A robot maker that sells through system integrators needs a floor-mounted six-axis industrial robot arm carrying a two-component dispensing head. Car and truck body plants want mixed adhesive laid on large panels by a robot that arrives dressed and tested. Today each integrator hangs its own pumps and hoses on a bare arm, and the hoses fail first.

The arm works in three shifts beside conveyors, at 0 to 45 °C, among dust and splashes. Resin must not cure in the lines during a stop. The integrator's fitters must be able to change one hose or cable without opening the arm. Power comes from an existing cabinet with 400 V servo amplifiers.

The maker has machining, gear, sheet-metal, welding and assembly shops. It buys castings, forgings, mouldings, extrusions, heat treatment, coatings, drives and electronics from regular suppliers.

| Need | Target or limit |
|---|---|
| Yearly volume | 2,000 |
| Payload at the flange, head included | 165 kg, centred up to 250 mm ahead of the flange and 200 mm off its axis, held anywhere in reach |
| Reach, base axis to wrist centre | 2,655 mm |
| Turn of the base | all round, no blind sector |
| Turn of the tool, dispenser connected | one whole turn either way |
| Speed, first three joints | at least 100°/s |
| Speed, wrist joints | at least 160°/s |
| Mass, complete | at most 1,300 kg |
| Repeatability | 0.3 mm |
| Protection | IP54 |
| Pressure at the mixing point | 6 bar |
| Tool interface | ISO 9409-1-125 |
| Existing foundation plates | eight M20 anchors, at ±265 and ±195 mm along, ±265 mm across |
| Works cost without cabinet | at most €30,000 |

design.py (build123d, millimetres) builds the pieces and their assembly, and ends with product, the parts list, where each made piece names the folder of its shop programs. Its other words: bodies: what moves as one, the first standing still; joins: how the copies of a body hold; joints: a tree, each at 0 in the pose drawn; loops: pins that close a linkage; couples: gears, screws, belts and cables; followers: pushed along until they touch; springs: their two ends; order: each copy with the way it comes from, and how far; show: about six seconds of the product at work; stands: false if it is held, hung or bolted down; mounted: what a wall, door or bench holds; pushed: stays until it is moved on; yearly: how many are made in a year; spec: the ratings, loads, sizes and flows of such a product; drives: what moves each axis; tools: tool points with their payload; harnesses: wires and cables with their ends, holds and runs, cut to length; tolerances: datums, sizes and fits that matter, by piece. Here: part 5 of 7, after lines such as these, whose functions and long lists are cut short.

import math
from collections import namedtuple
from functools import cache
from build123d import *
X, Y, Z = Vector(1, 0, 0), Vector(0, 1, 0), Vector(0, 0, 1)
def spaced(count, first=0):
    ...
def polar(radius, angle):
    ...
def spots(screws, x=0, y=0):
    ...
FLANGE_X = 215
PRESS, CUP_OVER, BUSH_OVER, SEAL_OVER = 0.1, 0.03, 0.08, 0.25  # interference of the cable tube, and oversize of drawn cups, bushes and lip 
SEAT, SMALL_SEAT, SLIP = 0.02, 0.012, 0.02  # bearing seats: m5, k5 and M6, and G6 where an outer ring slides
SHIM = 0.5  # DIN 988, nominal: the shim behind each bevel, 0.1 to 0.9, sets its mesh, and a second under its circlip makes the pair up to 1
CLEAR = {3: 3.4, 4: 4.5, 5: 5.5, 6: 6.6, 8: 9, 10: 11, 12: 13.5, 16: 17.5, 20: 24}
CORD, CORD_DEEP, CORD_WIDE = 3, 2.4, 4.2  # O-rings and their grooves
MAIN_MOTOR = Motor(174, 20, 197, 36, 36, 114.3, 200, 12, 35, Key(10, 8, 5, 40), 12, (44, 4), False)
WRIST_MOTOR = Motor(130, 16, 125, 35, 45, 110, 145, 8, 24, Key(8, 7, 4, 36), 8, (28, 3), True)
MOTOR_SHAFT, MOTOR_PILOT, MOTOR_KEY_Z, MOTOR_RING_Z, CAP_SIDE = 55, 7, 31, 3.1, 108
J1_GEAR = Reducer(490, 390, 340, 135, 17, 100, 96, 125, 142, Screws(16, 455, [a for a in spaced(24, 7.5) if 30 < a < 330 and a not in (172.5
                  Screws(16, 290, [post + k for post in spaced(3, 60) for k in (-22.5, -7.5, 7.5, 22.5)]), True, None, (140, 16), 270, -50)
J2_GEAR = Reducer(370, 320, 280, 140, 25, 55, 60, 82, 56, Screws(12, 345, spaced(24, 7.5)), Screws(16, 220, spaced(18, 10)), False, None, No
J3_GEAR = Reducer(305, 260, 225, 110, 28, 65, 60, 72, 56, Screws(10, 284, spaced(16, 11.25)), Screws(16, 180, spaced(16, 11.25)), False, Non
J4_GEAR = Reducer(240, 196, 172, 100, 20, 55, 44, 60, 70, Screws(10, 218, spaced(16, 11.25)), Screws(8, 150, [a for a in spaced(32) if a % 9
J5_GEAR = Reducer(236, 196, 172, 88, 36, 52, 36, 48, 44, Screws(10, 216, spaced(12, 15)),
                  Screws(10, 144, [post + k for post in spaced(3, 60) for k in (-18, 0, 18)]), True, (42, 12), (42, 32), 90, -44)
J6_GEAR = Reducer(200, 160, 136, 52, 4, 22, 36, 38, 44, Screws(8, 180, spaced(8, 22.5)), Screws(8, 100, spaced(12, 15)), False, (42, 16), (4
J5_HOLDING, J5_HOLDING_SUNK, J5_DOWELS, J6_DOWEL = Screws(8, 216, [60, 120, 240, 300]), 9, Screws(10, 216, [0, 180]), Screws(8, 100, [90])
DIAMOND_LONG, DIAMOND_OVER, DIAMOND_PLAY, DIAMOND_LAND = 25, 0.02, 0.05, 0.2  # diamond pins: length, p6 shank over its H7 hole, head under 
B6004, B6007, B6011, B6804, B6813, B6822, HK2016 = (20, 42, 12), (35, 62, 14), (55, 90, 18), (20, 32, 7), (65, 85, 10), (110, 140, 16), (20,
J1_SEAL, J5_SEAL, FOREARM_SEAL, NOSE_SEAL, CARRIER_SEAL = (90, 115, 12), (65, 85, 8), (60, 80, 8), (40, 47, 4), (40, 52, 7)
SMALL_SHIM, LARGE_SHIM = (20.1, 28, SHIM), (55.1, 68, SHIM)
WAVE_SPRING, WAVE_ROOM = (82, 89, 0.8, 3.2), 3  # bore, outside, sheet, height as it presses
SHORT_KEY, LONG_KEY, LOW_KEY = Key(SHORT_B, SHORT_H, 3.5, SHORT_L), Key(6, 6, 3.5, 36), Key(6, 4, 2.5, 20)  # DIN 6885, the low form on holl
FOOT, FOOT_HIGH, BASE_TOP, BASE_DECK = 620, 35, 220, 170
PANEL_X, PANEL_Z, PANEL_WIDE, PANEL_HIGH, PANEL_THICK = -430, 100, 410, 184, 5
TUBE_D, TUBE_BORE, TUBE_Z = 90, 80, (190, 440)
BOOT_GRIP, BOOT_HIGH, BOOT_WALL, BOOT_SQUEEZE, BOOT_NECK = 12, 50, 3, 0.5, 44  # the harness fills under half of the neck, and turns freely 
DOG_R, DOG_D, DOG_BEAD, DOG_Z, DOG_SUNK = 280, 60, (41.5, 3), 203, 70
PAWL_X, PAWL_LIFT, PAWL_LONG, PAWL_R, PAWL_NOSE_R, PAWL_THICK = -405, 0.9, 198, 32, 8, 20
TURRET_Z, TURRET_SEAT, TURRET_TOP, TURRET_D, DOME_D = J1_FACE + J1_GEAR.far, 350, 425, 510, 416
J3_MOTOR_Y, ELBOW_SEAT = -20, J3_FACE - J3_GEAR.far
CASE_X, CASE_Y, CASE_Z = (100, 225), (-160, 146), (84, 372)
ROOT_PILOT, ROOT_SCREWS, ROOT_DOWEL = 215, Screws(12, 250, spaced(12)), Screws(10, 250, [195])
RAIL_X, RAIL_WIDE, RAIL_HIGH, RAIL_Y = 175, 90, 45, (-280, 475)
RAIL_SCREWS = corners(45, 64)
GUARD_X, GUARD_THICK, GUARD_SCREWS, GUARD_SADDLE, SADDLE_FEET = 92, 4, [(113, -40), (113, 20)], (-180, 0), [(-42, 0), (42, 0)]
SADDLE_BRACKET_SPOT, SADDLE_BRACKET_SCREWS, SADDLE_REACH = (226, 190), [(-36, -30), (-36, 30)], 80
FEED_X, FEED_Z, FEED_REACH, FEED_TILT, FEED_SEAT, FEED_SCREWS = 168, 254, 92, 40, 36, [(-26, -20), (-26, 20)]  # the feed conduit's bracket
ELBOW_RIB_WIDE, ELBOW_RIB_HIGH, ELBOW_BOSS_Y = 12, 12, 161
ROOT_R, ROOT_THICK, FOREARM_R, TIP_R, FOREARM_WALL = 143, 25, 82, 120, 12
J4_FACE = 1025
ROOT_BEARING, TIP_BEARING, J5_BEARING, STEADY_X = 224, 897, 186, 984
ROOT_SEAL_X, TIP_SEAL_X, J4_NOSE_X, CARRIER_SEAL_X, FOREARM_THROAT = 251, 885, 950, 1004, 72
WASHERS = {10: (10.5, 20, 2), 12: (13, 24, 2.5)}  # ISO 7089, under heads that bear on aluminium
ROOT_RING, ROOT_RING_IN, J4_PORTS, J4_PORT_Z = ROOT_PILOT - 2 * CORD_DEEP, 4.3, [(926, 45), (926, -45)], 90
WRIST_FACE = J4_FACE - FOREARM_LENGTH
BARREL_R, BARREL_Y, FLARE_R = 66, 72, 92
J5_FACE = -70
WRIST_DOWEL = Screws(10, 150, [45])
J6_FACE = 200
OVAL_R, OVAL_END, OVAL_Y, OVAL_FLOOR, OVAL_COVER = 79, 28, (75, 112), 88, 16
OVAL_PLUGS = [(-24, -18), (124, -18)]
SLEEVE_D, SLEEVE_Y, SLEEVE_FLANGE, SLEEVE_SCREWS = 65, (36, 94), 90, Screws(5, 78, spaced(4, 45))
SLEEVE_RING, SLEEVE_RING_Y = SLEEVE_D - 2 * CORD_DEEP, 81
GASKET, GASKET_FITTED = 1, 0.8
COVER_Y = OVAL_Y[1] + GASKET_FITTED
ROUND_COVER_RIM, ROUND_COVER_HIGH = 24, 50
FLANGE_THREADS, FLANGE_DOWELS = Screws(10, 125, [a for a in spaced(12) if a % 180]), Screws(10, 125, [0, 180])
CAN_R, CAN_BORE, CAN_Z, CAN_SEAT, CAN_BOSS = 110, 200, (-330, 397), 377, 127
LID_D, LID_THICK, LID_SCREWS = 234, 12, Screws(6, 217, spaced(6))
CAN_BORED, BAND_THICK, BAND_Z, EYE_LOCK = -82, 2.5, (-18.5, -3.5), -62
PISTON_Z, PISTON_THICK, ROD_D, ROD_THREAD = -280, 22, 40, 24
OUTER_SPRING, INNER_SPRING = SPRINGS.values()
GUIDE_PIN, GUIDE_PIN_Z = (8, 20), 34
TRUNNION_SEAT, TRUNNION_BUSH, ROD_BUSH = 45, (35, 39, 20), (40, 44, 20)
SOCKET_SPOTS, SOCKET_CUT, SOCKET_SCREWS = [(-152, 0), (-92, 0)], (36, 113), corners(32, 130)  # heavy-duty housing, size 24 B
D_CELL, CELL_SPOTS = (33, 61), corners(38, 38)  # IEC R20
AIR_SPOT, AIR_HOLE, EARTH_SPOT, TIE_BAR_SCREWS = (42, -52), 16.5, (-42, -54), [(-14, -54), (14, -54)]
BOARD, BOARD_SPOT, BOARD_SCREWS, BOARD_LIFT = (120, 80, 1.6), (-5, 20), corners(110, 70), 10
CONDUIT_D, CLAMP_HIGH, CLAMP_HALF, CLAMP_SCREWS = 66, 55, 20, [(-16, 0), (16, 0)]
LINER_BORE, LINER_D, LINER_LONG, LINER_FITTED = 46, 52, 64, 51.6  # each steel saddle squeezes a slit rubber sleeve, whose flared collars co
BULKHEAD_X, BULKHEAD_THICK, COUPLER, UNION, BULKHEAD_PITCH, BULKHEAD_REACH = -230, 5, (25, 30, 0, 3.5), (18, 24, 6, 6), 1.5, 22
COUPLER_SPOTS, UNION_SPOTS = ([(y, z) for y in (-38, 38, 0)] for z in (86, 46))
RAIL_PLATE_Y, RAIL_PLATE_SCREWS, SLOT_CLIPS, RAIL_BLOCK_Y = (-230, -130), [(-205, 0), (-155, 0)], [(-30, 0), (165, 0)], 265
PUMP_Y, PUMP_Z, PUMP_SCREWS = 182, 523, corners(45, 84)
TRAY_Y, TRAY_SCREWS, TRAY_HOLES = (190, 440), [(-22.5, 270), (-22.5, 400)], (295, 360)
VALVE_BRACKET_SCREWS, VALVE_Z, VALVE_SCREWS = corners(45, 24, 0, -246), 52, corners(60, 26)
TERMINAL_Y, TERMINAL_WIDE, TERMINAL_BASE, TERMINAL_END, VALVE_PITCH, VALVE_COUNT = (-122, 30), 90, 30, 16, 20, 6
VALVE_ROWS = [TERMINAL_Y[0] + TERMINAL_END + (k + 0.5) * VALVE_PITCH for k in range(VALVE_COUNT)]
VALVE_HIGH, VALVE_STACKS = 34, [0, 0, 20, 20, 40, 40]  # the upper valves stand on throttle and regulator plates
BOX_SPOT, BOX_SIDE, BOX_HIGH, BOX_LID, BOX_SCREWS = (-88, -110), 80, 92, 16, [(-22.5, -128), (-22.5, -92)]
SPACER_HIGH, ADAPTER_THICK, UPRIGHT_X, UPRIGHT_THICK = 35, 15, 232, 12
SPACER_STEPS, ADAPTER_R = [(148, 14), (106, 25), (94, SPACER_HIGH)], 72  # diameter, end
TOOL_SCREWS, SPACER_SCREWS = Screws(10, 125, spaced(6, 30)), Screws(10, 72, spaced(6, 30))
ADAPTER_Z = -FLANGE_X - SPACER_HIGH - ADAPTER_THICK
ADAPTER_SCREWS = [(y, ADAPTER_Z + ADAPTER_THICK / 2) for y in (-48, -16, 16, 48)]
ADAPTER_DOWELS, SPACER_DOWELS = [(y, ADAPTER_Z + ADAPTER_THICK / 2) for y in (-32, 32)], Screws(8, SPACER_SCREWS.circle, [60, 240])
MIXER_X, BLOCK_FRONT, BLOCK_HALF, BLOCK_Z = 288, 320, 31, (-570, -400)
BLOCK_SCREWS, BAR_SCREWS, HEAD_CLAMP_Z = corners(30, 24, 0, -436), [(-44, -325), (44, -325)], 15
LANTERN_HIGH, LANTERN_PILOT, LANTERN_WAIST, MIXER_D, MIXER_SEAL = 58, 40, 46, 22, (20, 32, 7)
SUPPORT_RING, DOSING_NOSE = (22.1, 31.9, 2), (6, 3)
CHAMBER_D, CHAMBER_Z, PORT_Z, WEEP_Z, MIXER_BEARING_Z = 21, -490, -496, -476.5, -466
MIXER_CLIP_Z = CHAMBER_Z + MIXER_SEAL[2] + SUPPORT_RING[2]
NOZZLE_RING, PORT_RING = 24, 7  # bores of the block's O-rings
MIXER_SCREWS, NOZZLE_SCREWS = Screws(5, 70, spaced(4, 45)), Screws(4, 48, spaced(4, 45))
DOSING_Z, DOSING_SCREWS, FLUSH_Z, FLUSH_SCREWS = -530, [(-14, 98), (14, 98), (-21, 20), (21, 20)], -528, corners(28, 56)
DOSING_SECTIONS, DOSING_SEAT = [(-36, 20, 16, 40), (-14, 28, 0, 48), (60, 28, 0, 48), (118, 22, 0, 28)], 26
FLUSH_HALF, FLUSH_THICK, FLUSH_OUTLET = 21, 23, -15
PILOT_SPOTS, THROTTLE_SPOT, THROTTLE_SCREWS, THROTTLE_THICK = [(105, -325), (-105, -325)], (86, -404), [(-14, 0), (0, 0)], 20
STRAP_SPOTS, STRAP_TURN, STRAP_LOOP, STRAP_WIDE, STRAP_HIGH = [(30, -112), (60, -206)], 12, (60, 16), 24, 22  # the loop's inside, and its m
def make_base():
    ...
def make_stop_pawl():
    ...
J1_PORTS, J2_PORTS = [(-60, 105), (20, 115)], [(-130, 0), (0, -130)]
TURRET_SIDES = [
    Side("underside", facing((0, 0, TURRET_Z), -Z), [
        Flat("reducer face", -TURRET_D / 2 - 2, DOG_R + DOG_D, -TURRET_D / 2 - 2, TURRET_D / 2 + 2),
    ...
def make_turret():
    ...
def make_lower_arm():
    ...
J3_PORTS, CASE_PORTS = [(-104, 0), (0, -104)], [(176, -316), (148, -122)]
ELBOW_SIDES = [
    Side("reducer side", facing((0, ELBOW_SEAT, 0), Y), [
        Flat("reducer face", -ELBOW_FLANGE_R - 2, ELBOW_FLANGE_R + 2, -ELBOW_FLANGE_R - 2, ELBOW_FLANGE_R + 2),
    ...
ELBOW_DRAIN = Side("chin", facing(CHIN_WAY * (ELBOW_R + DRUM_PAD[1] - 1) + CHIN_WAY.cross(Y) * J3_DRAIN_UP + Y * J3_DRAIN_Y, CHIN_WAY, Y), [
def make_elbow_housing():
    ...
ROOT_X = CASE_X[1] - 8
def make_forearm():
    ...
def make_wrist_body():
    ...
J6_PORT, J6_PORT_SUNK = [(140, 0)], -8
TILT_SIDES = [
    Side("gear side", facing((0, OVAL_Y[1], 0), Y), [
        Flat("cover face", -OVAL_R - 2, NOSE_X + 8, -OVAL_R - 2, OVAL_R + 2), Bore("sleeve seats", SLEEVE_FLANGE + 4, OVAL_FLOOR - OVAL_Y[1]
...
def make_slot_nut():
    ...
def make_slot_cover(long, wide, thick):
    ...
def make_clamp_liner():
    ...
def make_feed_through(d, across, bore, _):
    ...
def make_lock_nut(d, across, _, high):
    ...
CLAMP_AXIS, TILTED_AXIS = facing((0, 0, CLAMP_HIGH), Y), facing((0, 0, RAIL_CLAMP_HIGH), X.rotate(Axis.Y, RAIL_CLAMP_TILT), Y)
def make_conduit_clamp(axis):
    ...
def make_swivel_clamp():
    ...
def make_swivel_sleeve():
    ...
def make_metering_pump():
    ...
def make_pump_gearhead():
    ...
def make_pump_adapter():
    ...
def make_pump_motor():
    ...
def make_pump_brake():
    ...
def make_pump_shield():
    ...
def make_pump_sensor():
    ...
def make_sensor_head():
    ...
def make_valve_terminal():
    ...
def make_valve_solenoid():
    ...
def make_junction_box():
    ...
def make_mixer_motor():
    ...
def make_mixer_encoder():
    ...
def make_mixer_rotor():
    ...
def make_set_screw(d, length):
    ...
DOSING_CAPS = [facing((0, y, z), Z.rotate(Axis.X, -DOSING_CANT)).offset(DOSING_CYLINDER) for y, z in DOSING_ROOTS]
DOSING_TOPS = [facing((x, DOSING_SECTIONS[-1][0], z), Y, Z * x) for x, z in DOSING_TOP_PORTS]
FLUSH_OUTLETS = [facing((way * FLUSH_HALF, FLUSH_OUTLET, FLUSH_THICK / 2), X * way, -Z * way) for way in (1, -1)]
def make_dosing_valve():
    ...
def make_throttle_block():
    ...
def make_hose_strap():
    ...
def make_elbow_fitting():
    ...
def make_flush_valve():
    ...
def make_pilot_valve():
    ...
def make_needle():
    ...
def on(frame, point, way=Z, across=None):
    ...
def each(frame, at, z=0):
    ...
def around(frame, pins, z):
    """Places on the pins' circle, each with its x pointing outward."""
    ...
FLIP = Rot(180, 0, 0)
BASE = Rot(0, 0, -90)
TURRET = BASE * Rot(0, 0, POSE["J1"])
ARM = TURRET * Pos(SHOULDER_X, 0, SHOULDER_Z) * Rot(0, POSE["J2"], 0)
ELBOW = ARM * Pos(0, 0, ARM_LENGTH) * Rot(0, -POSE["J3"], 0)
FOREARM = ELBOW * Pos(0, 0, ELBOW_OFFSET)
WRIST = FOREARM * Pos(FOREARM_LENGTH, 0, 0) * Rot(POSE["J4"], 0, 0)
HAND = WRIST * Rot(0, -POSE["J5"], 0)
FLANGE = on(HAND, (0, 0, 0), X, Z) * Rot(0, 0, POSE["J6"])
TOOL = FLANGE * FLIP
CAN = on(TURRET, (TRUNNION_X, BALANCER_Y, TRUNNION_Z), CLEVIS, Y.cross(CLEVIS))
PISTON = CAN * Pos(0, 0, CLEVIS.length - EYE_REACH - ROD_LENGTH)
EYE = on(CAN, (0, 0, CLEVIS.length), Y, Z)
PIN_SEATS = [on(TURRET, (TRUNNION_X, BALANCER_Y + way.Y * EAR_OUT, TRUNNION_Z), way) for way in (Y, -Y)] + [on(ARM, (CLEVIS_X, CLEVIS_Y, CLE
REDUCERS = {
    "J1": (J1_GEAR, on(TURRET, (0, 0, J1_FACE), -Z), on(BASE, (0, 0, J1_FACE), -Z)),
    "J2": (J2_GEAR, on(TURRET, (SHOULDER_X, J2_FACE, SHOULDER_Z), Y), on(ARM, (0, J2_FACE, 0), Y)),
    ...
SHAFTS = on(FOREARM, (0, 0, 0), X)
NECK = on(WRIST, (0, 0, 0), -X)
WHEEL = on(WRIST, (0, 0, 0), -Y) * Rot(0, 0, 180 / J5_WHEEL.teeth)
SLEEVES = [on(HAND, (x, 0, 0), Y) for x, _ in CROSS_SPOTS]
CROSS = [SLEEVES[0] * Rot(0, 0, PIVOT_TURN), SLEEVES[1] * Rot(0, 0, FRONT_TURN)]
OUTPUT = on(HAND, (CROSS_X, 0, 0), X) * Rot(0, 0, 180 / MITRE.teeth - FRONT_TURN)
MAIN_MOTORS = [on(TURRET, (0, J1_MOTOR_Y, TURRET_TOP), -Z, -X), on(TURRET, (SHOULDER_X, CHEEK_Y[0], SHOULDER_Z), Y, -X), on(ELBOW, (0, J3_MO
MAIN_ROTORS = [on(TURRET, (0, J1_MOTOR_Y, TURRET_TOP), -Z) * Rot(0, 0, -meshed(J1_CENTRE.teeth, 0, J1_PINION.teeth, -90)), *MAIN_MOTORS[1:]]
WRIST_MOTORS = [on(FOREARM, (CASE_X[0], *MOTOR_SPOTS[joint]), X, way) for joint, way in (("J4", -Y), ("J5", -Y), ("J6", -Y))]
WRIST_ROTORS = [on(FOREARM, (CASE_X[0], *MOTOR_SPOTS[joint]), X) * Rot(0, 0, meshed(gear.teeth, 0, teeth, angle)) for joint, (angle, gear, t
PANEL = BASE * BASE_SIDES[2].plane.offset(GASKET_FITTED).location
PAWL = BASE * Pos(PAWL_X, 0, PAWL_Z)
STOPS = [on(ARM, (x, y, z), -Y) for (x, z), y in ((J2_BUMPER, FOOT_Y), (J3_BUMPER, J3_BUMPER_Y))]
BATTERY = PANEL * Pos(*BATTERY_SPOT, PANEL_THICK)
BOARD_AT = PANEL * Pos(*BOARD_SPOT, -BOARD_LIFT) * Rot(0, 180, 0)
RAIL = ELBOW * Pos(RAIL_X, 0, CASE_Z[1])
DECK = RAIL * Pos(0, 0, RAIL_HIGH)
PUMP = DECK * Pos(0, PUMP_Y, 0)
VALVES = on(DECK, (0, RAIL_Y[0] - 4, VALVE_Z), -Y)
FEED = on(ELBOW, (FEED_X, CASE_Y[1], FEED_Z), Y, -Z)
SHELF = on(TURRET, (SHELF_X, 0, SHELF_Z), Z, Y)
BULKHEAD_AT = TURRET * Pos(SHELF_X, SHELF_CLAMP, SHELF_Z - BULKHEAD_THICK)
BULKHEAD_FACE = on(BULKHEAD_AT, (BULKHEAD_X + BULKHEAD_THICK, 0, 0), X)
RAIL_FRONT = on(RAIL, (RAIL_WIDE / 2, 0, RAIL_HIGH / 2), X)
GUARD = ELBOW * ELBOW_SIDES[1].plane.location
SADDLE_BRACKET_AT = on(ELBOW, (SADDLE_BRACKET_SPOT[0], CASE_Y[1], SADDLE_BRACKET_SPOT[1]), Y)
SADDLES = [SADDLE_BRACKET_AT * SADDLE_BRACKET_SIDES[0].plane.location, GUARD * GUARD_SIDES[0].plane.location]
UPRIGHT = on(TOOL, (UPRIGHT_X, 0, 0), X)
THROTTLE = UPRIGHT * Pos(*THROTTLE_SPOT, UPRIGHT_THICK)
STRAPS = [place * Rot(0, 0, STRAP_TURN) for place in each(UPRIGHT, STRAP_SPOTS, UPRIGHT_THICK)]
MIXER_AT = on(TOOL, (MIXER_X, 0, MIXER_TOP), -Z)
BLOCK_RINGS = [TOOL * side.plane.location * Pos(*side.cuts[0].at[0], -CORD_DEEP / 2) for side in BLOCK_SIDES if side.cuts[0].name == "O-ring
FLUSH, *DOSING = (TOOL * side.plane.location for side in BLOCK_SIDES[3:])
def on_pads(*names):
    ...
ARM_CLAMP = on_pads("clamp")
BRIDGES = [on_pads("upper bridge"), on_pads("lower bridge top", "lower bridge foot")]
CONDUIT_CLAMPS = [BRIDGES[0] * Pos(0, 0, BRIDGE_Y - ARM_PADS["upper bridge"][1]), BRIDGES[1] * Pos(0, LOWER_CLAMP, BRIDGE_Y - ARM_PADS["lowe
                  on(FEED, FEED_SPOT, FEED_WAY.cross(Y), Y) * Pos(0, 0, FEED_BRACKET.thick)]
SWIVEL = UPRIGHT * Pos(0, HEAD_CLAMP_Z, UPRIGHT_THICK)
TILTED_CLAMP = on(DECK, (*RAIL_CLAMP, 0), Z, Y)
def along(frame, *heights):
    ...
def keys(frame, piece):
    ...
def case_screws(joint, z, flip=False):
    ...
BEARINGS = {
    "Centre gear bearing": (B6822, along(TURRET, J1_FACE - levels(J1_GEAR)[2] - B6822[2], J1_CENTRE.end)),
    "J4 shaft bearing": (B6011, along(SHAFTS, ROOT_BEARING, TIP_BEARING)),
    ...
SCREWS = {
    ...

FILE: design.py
    "Arm clamp screw": (8, 12, each(ARM_CLAMP, CLAMP_FEET, 2) + each(on_pads("cover top", "cover foot"), COVER_FEET, 2)
                        + each(BRIDGES[0], [h[:2] for h in UPPER_BRIDGE.holes[:2]], 3) + each(BRIDGES[1], [h[:2] for h in LOWER_BRIDGE.holes[:4]], 3)),
    "Elbow clamp screw": (8, 16, each(SADDLE_BRACKET_AT, SADDLE_BRACKET_SCREWS, SADDLE_BRACKET.thick)),
    "Guard screw": (8, 12, each(GUARD, GUARD_SCREWS, MOTOR_GUARD.thick)),

    "Conduit clamp screw": (8, 16, [p for k, sheet in ((0, UPPER_BRIDGE), (1, LOWER_BRIDGE), (3, FEED_BRACKET)) for p in each(CONDUIT_CLAMPS[k] * FLIP, CLAMP_SCREWS, sheet.thick)]),
    "Bulkhead screw": (8, 25, each(CONDUIT_CLAMPS[2] * FLIP, CLAMP_SCREWS, HARNESS_SHELF.thick + BULKHEAD_THICK)),
    "Rail plate screw": (8, 12, each(RAIL_FRONT, RAIL_PLATE_SCREWS, RAIL_PLATE.thick)),
    "Rail clamp screw": (8, 55, each(TILTED_CLAMP * FLIP, CLAMP_SCREWS, RAIL_HIGH)),
    "Rail screw": (8, 60, each(DECK, RAIL_SCREWS)),
    "Feed bracket screw": (8, 16, each(FEED, FEED_SCREWS, FEED_BRACKET.thick)),
    "Saddle screw": (5, 8, [p for saddle in SADDLES for p in each(saddle, SADDLE_FEET, CABLE_SADDLE.thick)]),
    "Tray screw": (8, 12, [p * FLIP for p in each(RAIL, TRAY_SCREWS, -CABLE_TRAY.thick)]),
    "Deck screw": (8, 16, each(DECK, VALVE_BRACKET_SCREWS + BOX_SCREWS, 4)),
    "Pump screw": (8, 25, each(PUMP, PUMP_SCREWS, 12)),
    "Valve terminal screw": (6, 16, each(VALVES * FLIP, VALVE_SCREWS, VALVE_BRACKET.thick)),
    "Tool screw": (10, 25, each(FLANGE, spots(TOOL_SCREWS), FLANGE_X + SPACER_STEPS[0][1])),
    "Adapter screw": (10, 35, each(FLANGE, spots(SPACER_SCREWS), -ADAPTER_Z)),
    "Strap screw": (5, 20, [p * FLIP for p in each(UPRIGHT, STRAP_SPOTS)]),
    "Throttle screw": (5, 20, [p * FLIP for p in each(THROTTLE, THROTTLE_SCREWS, -UPRIGHT_THICK)]),
    "Upright screw": (8, 30, each(UPRIGHT, ADAPTER_SCREWS, UPRIGHT_THICK)),
    "Head screw": (8, 25, [p * FLIP for p in each(UPRIGHT, BLOCK_SCREWS + shifted(CLAMP_SCREWS, (0, HEAD_CLAMP_Z)))]),
    "Pilot bar screw": (6, 12, each(UPRIGHT, BAR_SCREWS, UPRIGHT_THICK + PILOT_BAR.thick)),
    "Pilot valve screw": (4, 10, [p * FLIP for p in each(UPRIGHT, [h[:2] for h in PILOT_BAR.holes[2:]], UPRIGHT_THICK)]),
    "Mixer motor screw": (5, 75, each(MIXER_AT * FLIP, spots(MIXER_SCREWS), 8)),
    "Nozzle screw": (4, 16, each(TOOL * BLOCK_SIDES[1].plane.location, spots(NOZZLE_SCREWS), 8)),
    "Dosing valve screw": (5, 35, [p for valve in DOSING for p in each(valve, DOSING_SCREWS, DOSING_SEAT)]),
    "Flush valve screw": (4, 30, each(FLUSH, FLUSH_SCREWS, FLUSH_THICK))}

ROUND_COVER_AT = on(HAND, (0, J5_FACE - J5_GEAR.far, 0), -Y)
PORTS = [each(TURRET, J1_PORTS, TURRET_TOP), each(TURRET * TURRET_SIDES[3].plane.location, J2_PORTS), each(GUARD, J3_PORTS),
         each(ELBOW * ELBOW_SIDES[0].plane.location, CASE_PORTS, ELBOW_BOSS_Y - ELBOW_SEAT)]
DRAINS = [case * drain(gear).location for gear, case, _ in REDUCERS.values() if gear.drain] + [ELBOW * ELBOW_DRAIN.plane.location]

BEVEL_CLIPS = [frame * Pos(0, 0, piece.grooves[0][2]) for frame, piece in ((NECK, J6_BEVEL_PINION), (WHEEL, J5_BEVEL_WHEEL), (CROSS[0], CROSS_SHAFT), (CROSS[1], CROSS_SHAFT), (OUTPUT, J6_BEVEL_WHEEL))]

# Places of all copies
AT = {
    "Base": [BASE],
    "Cable tube": [BASE],
    "Cable boot": along(BASE, TUBE_Z[1]),
    "Boot clamp": along(BASE, TUBE_Z[1] - BOOT_GRIP / 2),
    "Stop pawl": [PAWL],
    "Pawl screw": each(BASE, [(PAWL_X, 0)], BASE_TOP),
    "Stop dog": each(TURRET, [(DOG_R, 0)]),
    "Panel gasket": along(PANEL, -GASKET_FITTED),
    "Connector panel": [PANEL],
    "Panel socket": each(PANEL, SOCKET_SPOTS, PANEL_THICK),
    "Battery box": [BATTERY],
    "Battery lid": along(BATTERY, 4),
    "D cell": each(BATTERY, CELL_SPOTS, 4 - D_CELL[1]),
    "Air port": each(PANEL, [AIR_SPOT], PANEL_THICK),
    "Air port nut": each(PANEL, [AIR_SPOT], -5),
    "Standoff": each(BOARD_AT, BOARD_SCREWS, -BOARD_LIFT),
    "Encoder board": [BOARD_AT],
    "Tie bar": [on(PANEL, (0, 0, 0), -Z, Y)],
    "Turret": [TURRET],
    "J1 input gear": [TURRET],
    "Centre gear": [TURRET],
    "Centre gear key": [TURRET * Pos(B6822[0] / 2, 0, 366)],
    "J1 lip seal": [on(TURRET, (0, 0, TURRET_TOP), -Z)],
    "J1 motor pinion": MAIN_ROTORS[:1],
    "J1 pinion washer": along(MAIN_ROTORS[0], MOTOR_SHAFT + 1),
    "J2 input gear": MAIN_ROTORS[1:2],
    "J3 input gear": MAIN_ROTORS[2:],
    "Main motor": MAIN_MOTORS,
    "Main rotor": MAIN_ROTORS,
    "Main brake": MAIN_MOTORS,
    "Main encoder": MAIN_MOTORS,
    "Main encoder cap": MAIN_MOTORS,
    "Main motor key": [rotor * Pos(MAIN_MOTOR.shaft / 2, 0, MOTOR_KEY_Z) for rotor in MAIN_ROTORS],
    "Main motor O-ring": [motor * Pos(0, 0, MOTOR_RING_Z) for motor in MAIN_MOTORS],
    "Harness mast": along(TURRET, TURRET_TOP),
    "Harness shelf": [SHELF],
    "Bulkhead": [BULKHEAD_AT],
    "Coupler": each(BULKHEAD_FACE, COUPLER_SPOTS),
    "Coupler nut": [p * FLIP for p in each(BULKHEAD_FACE, COUPLER_SPOTS, -BULKHEAD_THICK)],
    "Hose union": each(BULKHEAD_FACE, UNION_SPOTS),
    "Union nut": [p * FLIP for p in each(BULKHEAD_FACE, UNION_SPOTS, -BULKHEAD_THICK)],
    "Lower arm": [ARM],
    "Bumper": STOPS + each(TURRET, [(DOG_R, 0)], DOG_Z),
    "Stop pin": STOPS,
    "Balancer can": [CAN],
    "Balancer lid": along(CAN, CAN_Z[0] - LID_THICK),
    "Balancer rod": [PISTON],
    "Balancer piston": [PISTON],
    "Guide band": [PISTON],
    "Breather": along(CAN * FLIP, LID_THICK - CAN_Z[0]),
    "Eye set screw": [on(EYE, (EYE_LOCK, 0, -ROD_THREAD / 2 - 12), -Z)],
    "Piston nut": along(PISTON * FLIP, PISTON_THICK),
    "Outer spring": [PISTON],
    "Spring guide": [PISTON],
    "Guide pin": [PISTON * side.plane.location * Pos(0, 0, -GUIDE_PIN[1] - 0.5) for side in SPRING_GUIDE_SIDES],
    "Inner spring": along(PISTON, INNER_SPRING.step),
    "Rod eye": [EYE],
    "Rod bush": along(CAN, CAN_Z[1] - ROD_BUSH[2]) + along(EYE, -ROD_BUSH[2] - 2, 2),
    "Trunnion bush": [on(CAN, way * (CAN_BOSS - TRUNNION_BUSH[2]), way) for way in (Y, -Y)],
    "Trunnion pin": PIN_SEATS[:2],
    "Clevis pin": PIN_SEATS[2:],
    "Harness clamp": [ARM_CLAMP],
    "Clamp liner": [clamp * Pos(0, 0, LINER_FITTED / 2) for clamp in (ARM_CLAMP, *SADDLES)],
    "Cable cover": [on_pads("cover top", "cover foot")],
    "Upper bridge": BRIDGES[:1],
    "Lower bridge": BRIDGES[1:],
    "Conduit clamp": CONDUIT_CLAMPS,
    "Swivel clamp": [SWIVEL],
    "Swivel sleeve": [SWIVEL],
    "Elbow housing": [ELBOW],
    "Motor guard": [GUARD],
    "Saddle bracket": [SADDLE_BRACKET_AT],
    "Cable saddle": SADDLES,
    "Wrist motor": WRIST_MOTORS,
    "Wrist rotor": WRIST_ROTORS,
    "Wrist brake": WRIST_MOTORS,
    "Wrist encoder": WRIST_MOTORS,
    "Wrist encoder cap": WRIST_MOTORS,
    "Wrist motor key": [rotor * Pos(WRIST_MOTOR.shaft / 2, 0, MOTOR_KEY_Z) for rotor in WRIST_ROTORS],
    "Wrist motor O-ring": [motor * Pos(0, 0, MOTOR_RING_Z) for motor in WRIST_MOTORS],
    "J4 motor pinion": WRIST_ROTORS[:1],
    "J5 motor pinion": WRIST_ROTORS[1:2],
    "J6 motor pinion": WRIST_ROTORS[2:],
    "Wrist pinion washer": [rotor * Pos(0, 0, MOTOR_SHAFT + 1) for rotor in WRIST_ROTORS],
    "Forearm": [FOREARM],
    "Forearm washer": each(SHAFTS, spots(ROOT_SCREWS), CASE_X[1] + ROOT_THICK),
    "Wave spring": along(SHAFTS, TIP_BEARING - WAVE_ROOM),
    "Forearm O-ring": along(SHAFTS, ROOT_X + ROOT_RING_IN),
    "J4 drive gear": [SHAFTS],
    "J5 drive gear": [SHAFTS],
    "J6 drive gear": [SHAFTS],
    "J4 shaft": [SHAFTS],
    "J5 shaft": [SHAFTS],
    "J6 shaft": [SHAFTS],
    "Steady bearing": along(SHAFTS, STEADY_X),
    "J4 bearing circlip": [SHAFTS * Pos(0, 0, ROOT_BEARING) * FLIP],
    "J5 bearing circlip": [SHAFTS * Pos(0, 0, J5_BEARING) * FLIP],
    "J6 bearing circlip": [SHAFTS * Pos(0, 0, J5_TEETH.start) * FLIP],
    "Forearm seal": [SHAFTS * Pos(0, 0, ROOT_SEAL_X) * FLIP, SHAFTS * Pos(0, 0, TIP_SEAL_X)],
    "J4 nose seal": along(SHAFTS, J4_NOSE_X - NOSE_SEAL[2]),
    "J4 carrier seal": [REDUCERS["J4"][2] * Pos(0, 0, CARRIER_SEAL_X - J4_FACE) * FLIP],
    "Low key": keys(SHAFTS, J4_SHAFT) + keys(SHAFTS, J5_SHAFT),
    "Long key": keys(WHEEL, J5_BEVEL_WHEEL),
    "Small shim": [frame * Pos(0, 0, z - SHIM) for frame, z in ((CROSS[0], SLEEVE_Y[0]), (CROSS[1], SLEEVE_Y[0]), (NECK, 42), (WHEEL, -J5_FACE), (OUTPUT, J6_HUB[0]))]
                  + [clip * Pos(0, 0, -SHIM) for clip in BEVEL_CLIPS],
    "Large shim": along(NECK, 100 - SHIM, -WRIST_FACE),
    "Short key": [on(seat, (-SHORT_KEY.sunk, 0, 0), X, Z) for seat in keys(SHAFTS, J6_SHAFT) + keys(CROSS[0], CROSS_SHAFT) + keys(CROSS[1], CROSS_SHAFT) + keys(OUTPUT, J6_BEVEL_WHEEL)],
    "Small circlip": [SHAFTS * Pos(0, 0, J6_TEETH.start) * FLIP, *BEVEL_CLIPS, NECK * Pos(0, 0, COUPLING_Z) * FLIP, *along(MIXER_AT, MIXER.grooves[0][2])],
    "Large circlip": along(NECK, SHIM - WRIST_FACE) + along(SHAFTS, J4_SHAFT.grooves[0][2]),
    "J4 input gear": along(SHAFTS, TIP_BEARING + B6011[2]),
    "Diamond pin": around(SHAFTS, ROOT_DOWEL, CASE_X[1] - DIAMOND_LONG / 2) + around(REDUCERS["J4"][2], WRIST_DOWEL, -DIAMOND_LONG / 2)
                   + around(REDUCERS["J5"][1] * FLIP, J5_DOWELS, J5_GEAR.near - DIAMOND_LONG / 2),
    "Small diamond pin": around(FLANGE, J6_DOWEL, J6_FACE - 10),
    "Dowel": each(FLANGE, spots(FLANGE_DOWELS)[:1], FLANGE_X - 12),
    "Small dowel": each(FLANGE, spots(SPACER_DOWELS), FLANGE_X + SPACER_HIGH - 10) + each(UPRIGHT, ADAPTER_DOWELS, -10),
    "Wrist body": [WRIST],
    "J5 bevel pinion": [NECK],
    "J6 bevel pinion": [NECK],
    "Neck spacer": [NECK],
    "Coupling": [NECK],
    "J5 bevel wheel": [WHEEL],
    "J5 input gear": [WHEEL],
    "J5 case washer": case_screws("J5", -J5_GEAR.far - ROUND_COVER_RIM, True),
    "J5 lip seal": [on(WRIST, (0, BARREL_Y - 1, 0), -Y)],
    "Tilting housing": [HAND],
    "Cross sleeve": SLEEVES,
    "Sleeve O-ring": [sleeve * Pos(0, 0, SLEEVE_RING_Y) for sleeve in SLEEVES],
    "Cross shaft": CROSS,
    "Pivot gear": CROSS[:1],
    "Front gear": CROSS[1:],
    "J6 bevel wheel": [OUTPUT],
    "J6 input gear": [OUTPUT],
    "Oval gasket": along(SLEEVES[0], OVAL_Y[1]),
    "Oval cover": along(SLEEVES[0], COVER_Y),
    "Round cover": [ROUND_COVER_AT],
    "Tool flange": [FLANGE],
    "Grease nipple": [ports[0] for ports in PORTS] + [seat * PIN_FACE.location for seat in PIN_SEATS] + each(HAND * TILT_SIDES[1].plane.location, J6_PORT, J6_PORT_SUNK),
    "Grease plug": [ports[1] for ports in PORTS] + each(SLEEVES[0], OVAL_PLUGS, COVER_Y + OVAL_COVER + 1) + each(ROUND_COVER_AT, ROUND_COVER_PLUGS, ROUND_COVER_HIGH) + each(FOREARM, J4_PORTS, J4_PORT_Z) + DRAINS,
    "Equipment rail": [RAIL],
    "Rail cap": [on(RAIL, (0, y, 0), way, across) for y, way, across in zip(RAIL_Y, (-Y, Y), (X, -X))],
    "Rail plate": [RAIL_FRONT],
    "Slot nut": each(RAIL_FRONT, RAIL_PLATE_SCREWS),
    "Slot clip": each(RAIL_FRONT, SLOT_CLIPS),
    "Rail block": each(RAIL_FRONT, [(RAIL_BLOCK_Y, 0)]),
    "Cable tray": [RAIL * Rot(0, 180, 0)],
    "Feed bracket": [FEED],
    "Tilted clamp": [TILTED_CLAMP],
    "Valve bracket": [DECK * Rot(0, 0, 90)],
    "Valve terminal": [VALVES],
    "Valve solenoid": [VALVES * Pos(0, y, TERMINAL_BASE + stack) for y, stack in zip(VALVE_ROWS, VALVE_STACKS)],
    "Junction box": [DECK],
    "Metering pump": [PUMP],
    "Pump adapter": [PUMP],
    "Pump gearhead": [PUMP],
    "Pump motor": [PUMP],
    "Pump brake": [PUMP],
    "Pump shield": each(PUMP, [(0, 288), (0, 368)]),
    "Pump sensor": [PUMP],
    "Sensor head": [PUMP],
    "Tool spacer": along(FLANGE, FLANGE_X),
    "Adapter plate": along(TOOL, ADAPTER_Z),
    "Upright plate": [UPRIGHT],
    "Pilot bar": along(UPRIGHT, UPRIGHT_THICK),
    "Pilot valve": each(UPRIGHT, PILOT_SPOTS, UPRIGHT_THICK + PILOT_BAR.thick),
    "Mixing block": [TOOL],
    "Nozzle O-ring": BLOCK_RINGS[:1],
    "Port O-ring": BLOCK_RINGS[1:],
    "Lantern": [TOOL * Pos(MIXER_X, 0, BLOCK_Z[1])],
    "Mixer seal": along(MIXER_AT, MIXER_TOP - CHAMBER_Z - MIXER_SEAL[2]),
    "Mixer support ring": along(MIXER_AT, MIXER_TOP - MIXER_CLIP_Z),
    "Mixer circlip": [TOOL * Pos(MIXER_X, 0, MIXER_CLIP_Z)],
    "Mixer motor": [MIXER_AT],
    "Mixer encoder": [MIXER_AT],
    "Mixer rotor": [MIXER_AT],
    "Mixer": [MIXER_AT],
    "Mixer set screw": [MIXER_AT * MIXER_SIDES[0].plane.location],
    "Nozzle": [TOOL * Pos(MIXER_X, 0, BLOCK_Z[0])],
    "Needle": [on(TOOL, (MIXER_X, 0, BLOCK_Z[0] - 30), -Z)],
    "Dosing valve": DOSING,
    "Elbow fitting": [valve * cap.location * Rot(0, 0, way * turn) for valve, way in zip(DOSING, (1, -1)) for cap, turn in zip(DOSING_CAPS, (30, 0))]
                     + [valve * top.location for valve, top in zip(DOSING, DOSING_TOPS[::-1])] + [FLUSH * port.location for port in FLUSH_OUTLETS],
    "Throttle block": [THROTTLE],
    "Hose strap": STRAPS,
    "Flush valve": [FLUSH],
    **{name: places for name, (_, _, places) in SCREWS.items()},

    **{f"{name} {ring}": places for name, (_, places) in BEARINGS.items() for ring in ("inner", "outer")}}
for joint, (gear, case, carrier) in REDUCERS.items():
    plate, hold, _ = levels(gear)
    AT |= {f"{joint} reducer case": [case], f"{joint} reducer carrier": [carrier], f"{joint} main bearing": along(carrier, *bearing_levels(gear)[1]),
           f"{joint} cycloid disc": [carrier * Pos(0, 0, hold), carrier * Pos(0, 0, (hold + plate + 1) / 2) * Rot(0, 0, 120)], f"{joint} crank": each(carrier, [polar(gear.crank, a) for a in spaced(3)]),
           f"{joint} face O-ring": along(carrier, -CORD_DEEP / 2), f"{joint} case O-ring": along(case, spigot_ring_z(gear))}


def copies(name, piece):
    return [place * piece for place in AT[name]]


if __name__ == "__main__":
    assembly = Compound(children=[
        *copies("Base", make_base()),  # Base
        *copies("Cable tube", make_cable_tube()),  # Cable tube
        *copies("Cable boot", make_cable_boot()),  # Cable boot
        *copies("Boot clamp", make_boot_clamp()),  # Boot clamp
        *copies("Stop pawl", make_stop_pawl()),  # Stop pawl
        *copies("Pawl screw", make_pawl_screw()),  # Pawl screw
        *copies("Panel gasket", make_panel_gasket()),  # Panel gasket
        *copies("Connector panel", make_connector_panel()),  # Connector panel
        *copies("Panel socket", make_panel_socket()),  # Panel socket
        *copies("Battery box", make_battery_box()),  # Battery box
        *copies("Battery lid", make_battery_lid()),  # Battery lid
        *copies("D cell", make_d_cell()),  # D cell
        *copies("Air port", make_air_port()),  # Air port
        *copies("Air port nut", make_air_port_nut()),  # Air port nut
        *copies("Standoff", make_standoff()),  # Standoff
        *copies("Encoder board", make_encoder_board()),  # Encoder board
        *copies("Tie bar", make_tie_bar()),  # Tie bar
        *copies("Turret", make_turret()),  # Turret
        *copies("Stop dog", make_stop_dog()),  # Stop dog
        *copies("J1 input gear", make_j1_input_gear()),  # J1 input gear
        *copies("Centre gear", make_centre_gear()),  # Centre gear
        *copies("Centre gear key", make_key(CENTRE_KEY)),  # Centre gear key
        *copies("J1 lip seal", make_lip_seal(*J1_SEAL)),  # J1 lip seal
        *copies("J1 motor pinion", make_j1_motor_pinion()),  # J1 motor pinion
        *copies("J1 pinion washer", make_ring(CLEAR[12], *MAIN_MOTOR.washer)),  # J1 pinion washer
        *copies("J2 input gear", make_motor_input_gear(69)),  # J2 input gear
        *copies("J3 input gear", make_motor_input_gear(180)),  # J3 input gear
        *copies("Main motor", make_motor(MAIN_MOTOR)),  # Main motor
        *copies("Main rotor", make_rotor(MAIN_MOTOR)),  # Main rotor
        *copies("Main brake", make_brake(MAIN_MOTOR)),  # Main brake
        *copies("Main encoder", make_encoder(MAIN_MOTOR)),  # Main encoder
        *copies("Main encoder cap", make_encoder_cap(MAIN_MOTOR)),  # Main encoder cap
        *copies("Main motor key", make_key(MAIN_MOTOR.key)),  # Main motor key
        *copies("Main motor O-ring", make_o_ring(motor_ring(MAIN_MOTOR))),  # Main motor O-ring
        *copies("Harness mast", make_harness_mast()),  # Harness mast
        *copies("Harness shelf", make_harness_shelf()),  # Harness shelf
        *copies("Bulkhead", make_bulkhead()),  # Bulkhead
        *copies("Coupler", make_feed_through(*COUPLER)),  # Coupler
        *copies("Coupler nut", make_lock_nut(*COUPLER)),  # Coupler nut
        *copies("Hose union", make_feed_through(*UNION)),  # Hose union
        *copies("Union nut", make_lock_nut(*UNION)),  # Union nut
        *copies("Lower arm", make_lower_arm()),  # Lower arm
        *copies("Bumper", make_bumper()),  # Bumper
        *copies("Stop pin", make_stop_pin()),  # Stop pin
        *copies("Balancer can", make_balancer_can()),  # Balancer can
        *copies("Balancer lid", make_balancer_lid()),  # Balancer lid
        *copies("Breather", make_breather()),  # Breather
        *copies("Balancer rod", make_balancer_rod()),  # Balancer rod
        *copies("Balancer piston", make_balancer_piston()),  # Balancer piston
        *copies("Guide band", make_guide_band()),  # Guide band
        *copies("Piston nut", make_piston_nut()),  # Piston nut
        *copies("Outer spring", make_outer_spring()),  # Outer spring
        *copies("Inner spring", make_inner_spring()),  # Inner spring
        *copies("Spring guide", make_spring_guide()),  # Spring guide
        *copies("Guide pin", make_dowel(*GUIDE_PIN)),  # Guide pin
        *copies("Rod eye", make_rod_eye()),  # Rod eye
        *copies("Eye set screw", make_set_screw(8, 12)),  # Eye set screw
        *copies("Rod bush", make_bush(*ROD_BUSH)),  # Rod bush
        *copies("Trunnion bush", make_bush(*TRUNNION_BUSH)),  # Trunnion bush
        *copies("Trunnion pin", make_trunnion_pin()),  # Trunnion pin
        *copies("Clevis pin", make_clevis_pin()),  # Clevis pin
        *copies("Harness clamp", make_harness_clamp()),  # Harness clamp
        *copies("Clamp liner", make_clamp_liner()),  # Clamp liner
        *copies("Cable cover", make_cable_cover()),  # Cable cover
        *copies("Upper bridge", make_upper_bridge()),  # Upper bridge
        *copies("Lower bridge", make_lower_bridge()),  # Lower bridge
        *copies("Conduit clamp", make_conduit_clamp(CLAMP_AXIS)),  # Conduit clamp
        *copies("Tilted clamp", make_conduit_clamp(TILTED_AXIS)),  # Tilted clamp
        *copies("Swivel clamp", make_swivel_clamp()),  # Swivel clamp
        *copies("Swivel sleeve", make_swivel_sleeve()),  # Swivel sleeve
        *copies("Elbow housing", make_elbow_housing()),  # Elbow housing
        *copies("Motor guard", make_motor_guard()),  # Motor guard
        *copies("Saddle bracket", make_saddle_bracket()),  # Saddle bracket
        *copies("Cable saddle", make_cable_saddle()),  # Cable saddle
        *copies("Wrist motor", make_motor(WRIST_MOTOR)),  # Wrist motor
        *copies("Wrist rotor", make_rotor(WRIST_MOTOR)),  # Wrist rotor
        *copies("Wrist brake", make_brake(WRIST_MOTOR)),  # Wrist brake
        *copies("Wrist encoder", make_encoder(WRIST_MOTOR)),  # Wrist encoder
        *copies("Wrist encoder cap", make_encoder_cap(WRIST_MOTOR)),  # Wrist encoder cap
        *copies("Wrist motor key", make_key(WRIST_MOTOR.key)),  # Wrist motor key
        *copies("Wrist motor O-ring", make_o_ring(motor_ring(WRIST_MOTOR))),  # Wrist motor O-ring
        *copies("J4 motor pinion", make_j4_motor_pinion()),  # J4 motor pinion
        *copies("J5 motor pinion", make_j5_motor_pinion()),  # J5 motor pinion
        *copies("J6 motor pinion", make_j6_motor_pinion()),  # J6 motor pinion
        *copies("Wrist pinion washer", make_ring(CLEAR[8], *WRIST_MOTOR.washer)),  # Wrist pinion washer
        *copies("Forearm", make_forearm()),  # Forearm
        *copies("Forearm washer", make_ring(*WASHERS[12])),  # Forearm washer
        *copies("Wave spring", make_wave_spring()),  # Wave spring
        *copies("Forearm O-ring", make_o_ring(ROOT_RING)),  # Forearm O-ring
        *copies("J4 drive gear", make_j4_drive_gear()),  # J4 drive gear
        *copies("J5 drive gear", make_j5_drive_gear()),  # J5 drive gear
        *copies("J6 drive gear", make_j6_drive_gear()),  # J6 drive gear
        *copies("J4 shaft", make_j4_shaft()),  # J4 shaft
        *copies("J5 shaft", make_j5_shaft()),  # J5 shaft
        *copies("J6 shaft", make_j6_shaft()),  # J6 shaft
        *copies("Steady bearing", make_ring(HK2016[0] + SLIP, HK2016[1] + CUP_OVER, HK2016[2])),  # Steady bearing
        *copies("J4 bearing circlip", make_bore_clip(B6011[1])),  # J4 bearing circlip
        *copies("J5 bearing circlip", make_bore_clip(B6007[1])),  # J5 bearing circlip
        *copies("J6 bearing circlip", make_bore_clip(B6004[1])),  # J6 bearing circlip
        *copies("Forearm seal", make_lip_seal(*FOREARM_SEAL)),  # Forearm seal
        *copies("J4 nose seal", make_lip_seal(*NOSE_SEAL)),  # J4 nose seal
        *copies("J4 carrier seal", make_lip_seal(*CARRIER_SEAL)),  # J4 carrier seal
        *copies("Long key", make_key(LONG_KEY)),  # Long key
        *copies("Low key", make_key(LOW_KEY)),  # Low key
        *copies("Short key", make_short_key()),  # Short key
        *copies("Small circlip", make_circlip(20)),  # Small circlip
        *copies("Large circlip", make_circlip(55)),  # Large circlip
        *copies("Small shim", make_ring(*SMALL_SHIM)),  # Small shim
        *copies("Large shim", make_ring(*LARGE_SHIM)),  # Large shim
        *copies("J4 input gear", make_shaft_input_gear(55, LOW_KEY, 0, (J4_GEAR.input, 28))),  # J4 input gear
        *copies("Diamond pin", make_diamond_pin(10, DIAMOND_LONG)),  # Diamond pin
        *copies("Small diamond pin", make_diamond_pin(8, 20)),  # Small diamond pin
        *copies("Dowel", make_dowel(10, 24)),  # Dowel
        *copies("Small dowel", make_dowel(8, 20)),  # Small dowel
        *copies("Wrist body", make_wrist_body()),  # Wrist body
        *copies("J5 bevel pinion", make_j5_bevel_pinion()),  # J5 bevel pinion
        *copies("J6 bevel pinion", make_j6_bevel_pinion()),  # J6 bevel pinion
        *copies("Neck spacer", make_neck_spacer()),  # Neck spacer
        *copies("Coupling", make_coupling()),  # Coupling
        *copies("J5 bevel wheel", make_j5_bevel_wheel()),  # J5 bevel wheel
        *copies("J5 input gear", make_shaft_input_gear(20, LONG_KEY, J5_HUB[0], *zip((32, J5_GEAR.input), J5_HUB[1:]))),  # J5 input gear
        *copies("J5 lip seal", make_lip_seal(*J5_SEAL)),  # J5 lip seal
        *copies("Tilting housing", make_tilting_housing()),  # Tilting housing
        *copies("Cross sleeve", make_cross_sleeve()),  # Cross sleeve
        *copies("Sleeve O-ring", make_o_ring(SLEEVE_RING)),  # Sleeve O-ring
        *copies("Cross shaft", make_cross_shaft()),  # Cross shaft
        *copies("Pivot gear", make_pivot_gear()),  # Pivot gear
        *copies("Front gear", make_front_gear()),  # Front gear
        *copies("J6 bevel wheel", make_j6_bevel_wheel()),  # J6 bevel wheel
        *copies("J6 input gear", make_shaft_input_gear(20, SHORT_KEY, J6_HUB[0], *zip((32, J6_GEAR.input, 32), J6_HUB[1:]))),  # J6 input gear
        *copies("Oval gasket", make_oval_gasket()),  # Oval gasket
        *copies("Oval cover", make_oval_cover()),  # Oval cover
        *copies("Round cover", make_round_cover()),  # Round cover
        *copies("J5 case washer", make_ring(*WASHERS[10])),  # J5 case washer
        *copies("Tool flange", make_tool_flange()),  # Tool flange
        *copies("Grease nipple", make_grease_nipple()),  # Grease nipple
        *copies("Grease plug", make_grease_plug()),  # Grease plug
        *copies("Equipment rail", make_equipment_rail()),  # Equipment rail
        *copies("Rail cap", make_rail_cap()),  # Rail cap
        *copies("Rail plate", make_rail_plate()),  # Rail plate
        *copies("Slot nut", make_slot_nut()),  # Slot nut
        *copies("Slot clip", make_slot_cover(22, 13, 1.5)),  # Slot clip
        *copies("Rail block", make_slot_cover(RAIL_HIGH, RAIL_HIGH, 4)),  # Rail block
        *copies("Cable tray", make_cable_tray()),  # Cable tray
        *copies("Feed bracket", make_feed_bracket()),  # Feed bracket
        *copies("Valve bracket", make_valve_bracket()),  # Valve bracket
        *copies("Valve terminal", make_valve_terminal()),  # Valve terminal
        *copies("Valve solenoid", make_valve_solenoid()),  # Valve solenoid
        *copies("Junction box", make_junction_box()),  # Junction box
        *copies("Metering pump", make_metering_pump()),  # Metering pump
        *copies("Pump adapter", make_pump_adapter()),  # Pump adapter
        *copies("Pump gearhead", make_pump_gearhead()),  # Pump gearhead
        *copies("Pump motor", make_pump_motor()),  # Pump motor
        *copies("Pump brake", make_pump_brake()),  # Pump brake
        *copies("Pump shield", make_pump_shield()),  # Pump shield
        *copies("Pump sensor", make_pump_sensor()),  # Pump sensor
        *copies("Sensor head", make_sensor_head()),  # Sensor head
        *copies("Tool spacer", make_tool_spacer()),  # Tool spacer
        *copies("Adapter plate", make_adapter_plate()),  # Adapter plate
        *copies("Upright plate", make_upright_plate()),  # Upright plate
        *copies("Pilot bar", make_pilot_bar()),  # Pilot bar
        *copies("Pilot valve", make_pilot_valve()),  # Pilot valve
        *copies("Mixing block", make_mixing_block()),  # Mixing block
        *copies("Nozzle O-ring", make_o_ring(NOZZLE_RING)),  # Nozzle O-ring
        *copies("Port O-ring", make_o_ring(PORT_RING)),  # Port O-ring
        *copies("Lantern", make_lantern()),  # Lantern
        *copies("Mixer seal", make_lip_seal(*MIXER_SEAL)),  # Mixer seal
        *copies("Mixer support ring", make_ring(*SUPPORT_RING)),  # Mixer support ring
        *copies("Mixer circlip", make_bore_clip(MIXER_SEAL[1])),  # Mixer circlip
        *copies("Mixer motor", make_mixer_motor()),  # Mixer motor
        *copies("Mixer encoder", make_mixer_encoder()),  # Mixer encoder
        *copies("Mixer rotor", make_mixer_rotor()),  # Mixer rotor
        *copies("Mixer", make_mixer()),  # Mixer
        *copies("Mixer set screw", make_set_screw(5, 6)),  # Mixer set screw
        *copies("Nozzle", make_nozzle()),  # Nozzle
        *copies("Needle", make_needle()),  # Needle
        *copies("Dosing valve", make_dosing_valve()),  # Dosing valve
        *copies("Elbow fitting", make_elbow_fitting()),  # Elbow fitting
        *copies("Flush valve", make_flush_valve()),  # Flush valve
        *copies("Throttle block", make_throttle_block()),  # Throttle block
        *copies("Hose strap", make_hose_strap()),  # Hose strap
        *copies("J1 reducer case", make_reducer_case(J1_GEAR)),  # J1 reducer case
        *copies("J1 reducer carrier", make_reducer_carrier(J1_GEAR)),  # J1 reducer carrier
        *copies("J1 main bearing", make_reducer_bearing(J1_GEAR)),  # J1 main bearing
        *copies("J1 cycloid disc", make_reducer_disc(J1_GEAR)),  # J1 cycloid disc
        *copies("J1 crank", make_reducer_crank(J1_GEAR)),  # J1 crank
        *copies("J1 face O-ring", make_o_ring(reducer_rings(J1_GEAR)[0])),  # J1 face O-ring
        *copies("J1 case O-ring", make_o_ring(reducer_rings(J1_GEAR)[1])),  # J1 case O-ring
        *copies("J2 reducer case", make_reducer_case(J2_GEAR)),  # J2 reducer case
        *copies("J2 reducer carrier", make_reducer_carrier(J2_GEAR)),  # J2 reducer carrier
        *copies("J2 main bearing", make_reducer_bearing(J2_GEAR)),  # J2 main bearing
        *copies("J2 cycloid disc", make_reducer_disc(J2_GEAR)),  # J2 cycloid disc
        *copies("J2 crank", make_reducer_crank(J2_GEAR)),  # J2 crank
        *copies("J2 face O-ring", make_o_ring(reducer_rings(J2_GEAR)[0])),  # J2 face O-ring
        *copies("J2 case O-ring", make_o_ring(reducer_rings(J2_GEAR)[1])),  # J2 case O-ring
        *copies("J3 reducer case", make_reducer_case(J3_GEAR)),  # J3 reducer case
        *copies("J3 reducer carrier", make_reducer_carrier(J3_GEAR)),  # J3 reducer carrier
        *copies("J3 main bearing", make_reducer_bearing(J3_GEAR)),  # J3 main bearing
        *copies("J3 cycloid disc", make_reducer_disc(J3_GEAR)),  # J3 cycloid disc
        *copies("J3 crank", make_reducer_crank(J3_GEAR)),  # J3 crank
        *copies("J3 face O-ring", make_o_ring(reducer_rings(J3_GEAR)[0])),  # J3 face O-ring
        *copies("J3 case O-ring", make_o_ring(reducer_rings(J3_GEAR)[1])),  # J3 case O-ring
        *copies("J4 reducer case", make_reducer_case(J4_GEAR)),  # J4 reducer case
        *copies("J4 reducer carrier", make_reducer_carrier(J4_GEAR)),  # J4 reducer carrier
        *copies("J4 main bearing", make_reducer_bearing(J4_GEAR)),  # J4 main bearing
        *copies("J4 cycloid disc", make_reducer_disc(J4_GEAR)),  # J4 cycloid disc
        *copies("J4 crank", make_reducer_crank(J4_GEAR)),  # J4 crank
        *copies("J4 face O-ring", make_o_ring(reducer_rings(J4_GEAR)[0])),  # J4 face O-ring
        *copies("J4 case O-ring", make_o_ring(reducer_rings(J4_GEAR)[1])),  # J4 case O-ring
        *copies("J5 reducer case", make_reducer_case(J5_GEAR)),  # J5 reducer case
        *copies("J5 reducer carrier", make_reducer_carrier(J5_GEAR)),  # J5 reducer carrier
        *copies("J5 main bearing", make_reducer_bearing(J5_GEAR)),  # J5 main bearing
        *copies("J5 cycloid disc", make_reducer_disc(J5_GEAR)),  # J5 cycloid disc
        *copies("J5 crank", make_reducer_crank(J5_GEAR)),  # J5 crank
        *copies("J5 face O-ring", make_o_ring(reducer_rings(J5_GEAR)[0])),  # J5 face O-ring
        *copies("J5 case O-ring", make_o_ring(reducer_rings(J5_GEAR)[1])),  # J5 case O-ring
        *copies("J6 reducer case", make_reducer_case(J6_GEAR)),  # J6 reducer case
        *copies("J6 reducer carrier", make_reducer_carrier(J6_GEAR)),  # J6 reducer carrier
        *copies("J6 main bearing", make_reducer_bearing(J6_GEAR)),  # J6 main bearing
        *copies("J6 cycloid disc", make_reducer_disc(J6_GEAR)),  # J6 cycloid disc
        *copies("J6 crank", make_reducer_crank(J6_GEAR)),  # J6 crank
        *copies("J6 face O-ring", make_o_ring(reducer_rings(J6_GEAR)[0])),  # J6 face O-ring
        *copies("J6 case O-ring", make_o_ring(reducer_rings(J6_GEAR)[1])),  # J6 case O-ring
        *copies("Centre gear bearing inner", make_inner_ring(*B6822)),  # Centre gear bearing inner
        *copies("Centre gear bearing outer", make_outer_ring(*B6822)),  # Centre gear bearing outer
        *copies("J4 shaft bearing inner", make_inner_ring(*B6011)),  # J4 shaft bearing inner
        *copies("J4 shaft bearing outer", make_outer_ring(*B6011)),  # J4 shaft bearing outer
        *copies("J5 shaft bearing inner", make_inner_ring(*B6007)),  # J5 shaft bearing inner
        *copies("J5 shaft bearing outer", make_outer_ring(*B6007)),  # J5 shaft bearing outer
        *copies("J6 shaft bearing inner", make_inner_ring(*B6004)),  # J6 shaft bearing inner
        *copies("J6 shaft bearing outer", make_outer_ring(*B6004)),  # J6 shaft bearing outer
        *copies("J5 pinion bearing inner", make_inner_ring(*B6011)),  # J5 pinion bearing inner
        *copies("J5 pinion bearing outer", make_outer_ring(*B6011)),  # J5 pinion bearing outer
        *copies("J6 pinion bearing inner", make_inner_ring(*B6004)),  # J6 pinion bearing inner
        *copies("J6 pinion bearing outer", make_outer_ring(*B6004)),  # J6 pinion bearing outer
        *copies("J5 wheel bearing inner", make_inner_ring(*B6004)),  # J5 wheel bearing inner
        *copies("J5 wheel bearing outer", make_outer_ring(*B6004)),  # J5 wheel bearing outer
        *copies("Pivot shaft bearing inner", make_inner_ring(*B6004)),  # Pivot shaft bearing inner
        *copies("Pivot shaft bearing outer", make_outer_ring(*B6004)),  # Pivot shaft bearing outer
        *copies("Front shaft bearing inner", make_inner_ring(*B6004)),  # Front shaft bearing inner
        *copies("Front shaft bearing outer", make_outer_ring(*B6004)),  # Front shaft bearing outer
        *copies("J6 wheel bearing inner", make_inner_ring(*B6004)),  # J6 wheel bearing inner
        *copies("J6 wheel bearing outer", make_outer_ring(*B6004)),  # J6 wheel bearing outer
        *copies("J5 support bearing inner", make_inner_ring(*B6813)),  # J5 support bearing inner
        *copies("J5 support bearing outer", make_outer_ring(*B6813)),  # J5 support bearing outer
        *copies("Mixer bearing inner", make_inner_ring(*B6804)),  # Mixer bearing inner
        *copies("Mixer bearing outer", make_outer_ring(*B6804)),  # Mixer bearing outer
        *copies("J1 carrier screw", make_screw(*SCREWS["J1 carrier screw"][:2])),  # J1 carrier screw
        *copies("J1 case screw", make_screw(*SCREWS["J1 case screw"][:2])),  # J1 case screw
        *copies("J2 case screw", make_screw(*SCREWS["J2 case screw"][:2])),  # J2 case screw
        *copies("J2 carrier screw", make_screw(*SCREWS["J2 carrier screw"][:2])),  # J2 carrier screw
        *copies("J3 case screw", make_screw(*SCREWS["J3 case screw"][:2])),  # J3 case screw
        *copies("J3 carrier screw", make_screw(*SCREWS["J3 carrier screw"][:2])),  # J3 carrier screw
        *copies("J4 case screw", make_screw(*SCREWS["J4 case screw"][:2])),  # J4 case screw
        *copies("J4 carrier screw", make_screw(*SCREWS["J4 carrier screw"][:2])),  # J4 carrier screw
        *copies("J5 carrier screw", make_screw(*SCREWS["J5 carrier screw"][:2])),  # J5 carrier screw
        *copies("J5 case screw", make_screw(*SCREWS["J5 case screw"][:2])),  # J5 case screw
        *copies("J5 holding screw", make_screw(*SCREWS["J5 holding screw"][:2])),  # J5 holding screw
        *copies("J6 case screw", make_screw(*SCREWS["J6 case screw"][:2])),  # J6 case screw
        *copies("J6 carrier screw", make_screw(*SCREWS["J6 carrier screw"][:2])),  # J6 carrier screw
        *copies("J1 motor screw", make_screw(*SCREWS["J1 motor screw"][:2])),  # J1 motor screw
        *copies("J2 motor screw", make_screw(*SCREWS["J2 motor screw"][:2])),  # J2 motor screw
        *copies("J3 motor screw", make_screw(*SCREWS["J3 motor screw"][:2])),  # J3 motor screw
        *copies("Wrist motor screw", make_screw(*SCREWS["Wrist motor screw"][:2])),  # Wrist motor screw
        *copies("J1 pinion screw", make_screw(*SCREWS["J1 pinion screw"][:2])),  # J1 pinion screw
        *copies("Input gear screw", make_screw(*SCREWS["Input gear screw"][:2])),  # Input gear screw
        *copies("Wrist pinion screw", make_screw(*SCREWS["Wrist pinion screw"][:2])),  # Wrist pinion screw
        *copies("Forearm screw", make_screw(*SCREWS["Forearm screw"][:2])),  # Forearm screw
        *copies("Sleeve screw", make_screw(*SCREWS["Sleeve screw"][:2])),  # Sleeve screw
        *copies("Oval cover screw", make_screw(*SCREWS["Oval cover screw"][:2])),  # Oval cover screw
        *copies("Bumper screw", make_screw(*SCREWS["Bumper screw"][:2])),  # Bumper screw
        *copies("Balancer lid screw", make_screw(*SCREWS["Balancer lid screw"][:2])),  # Balancer lid screw
        *copies("Pin screw", make_screw(*SCREWS["Pin screw"][:2])),  # Pin screw
        *copies("Panel screw", make_screw(*SCREWS["Panel screw"][:2])),  # Panel screw
        *copies("Base earth screw", make_screw(*SCREWS["Base earth screw"][:2])),  # Base earth screw
        *copies("Socket screw", make_screw(*SCREWS["Socket screw"][:2])),  # Socket screw
        *copies("Battery lid screw", make_screw(*SCREWS["Battery lid screw"][:2])),  # Battery lid screw
        *copies("Board screw", make_screw(*SCREWS["Board screw"][:2])),  # Board screw
        *copies("Earth screw", make_screw(*SCREWS["Earth screw"][:2])),  # Earth screw
        *copies("Tie bar screw", make_screw(*SCREWS["Tie bar screw"][:2])),  # Tie bar screw
        *copies("Mast screw", make_screw(*SCREWS["Mast screw"][:2])),  # Mast screw
        *copies("Shelf screw", make_screw(*SCREWS["Shelf screw"][:2])),  # Shelf screw
        *copies("Arm clamp screw", make_screw(*SCREWS["Arm clamp screw"][:2])),  # Arm clamp screw
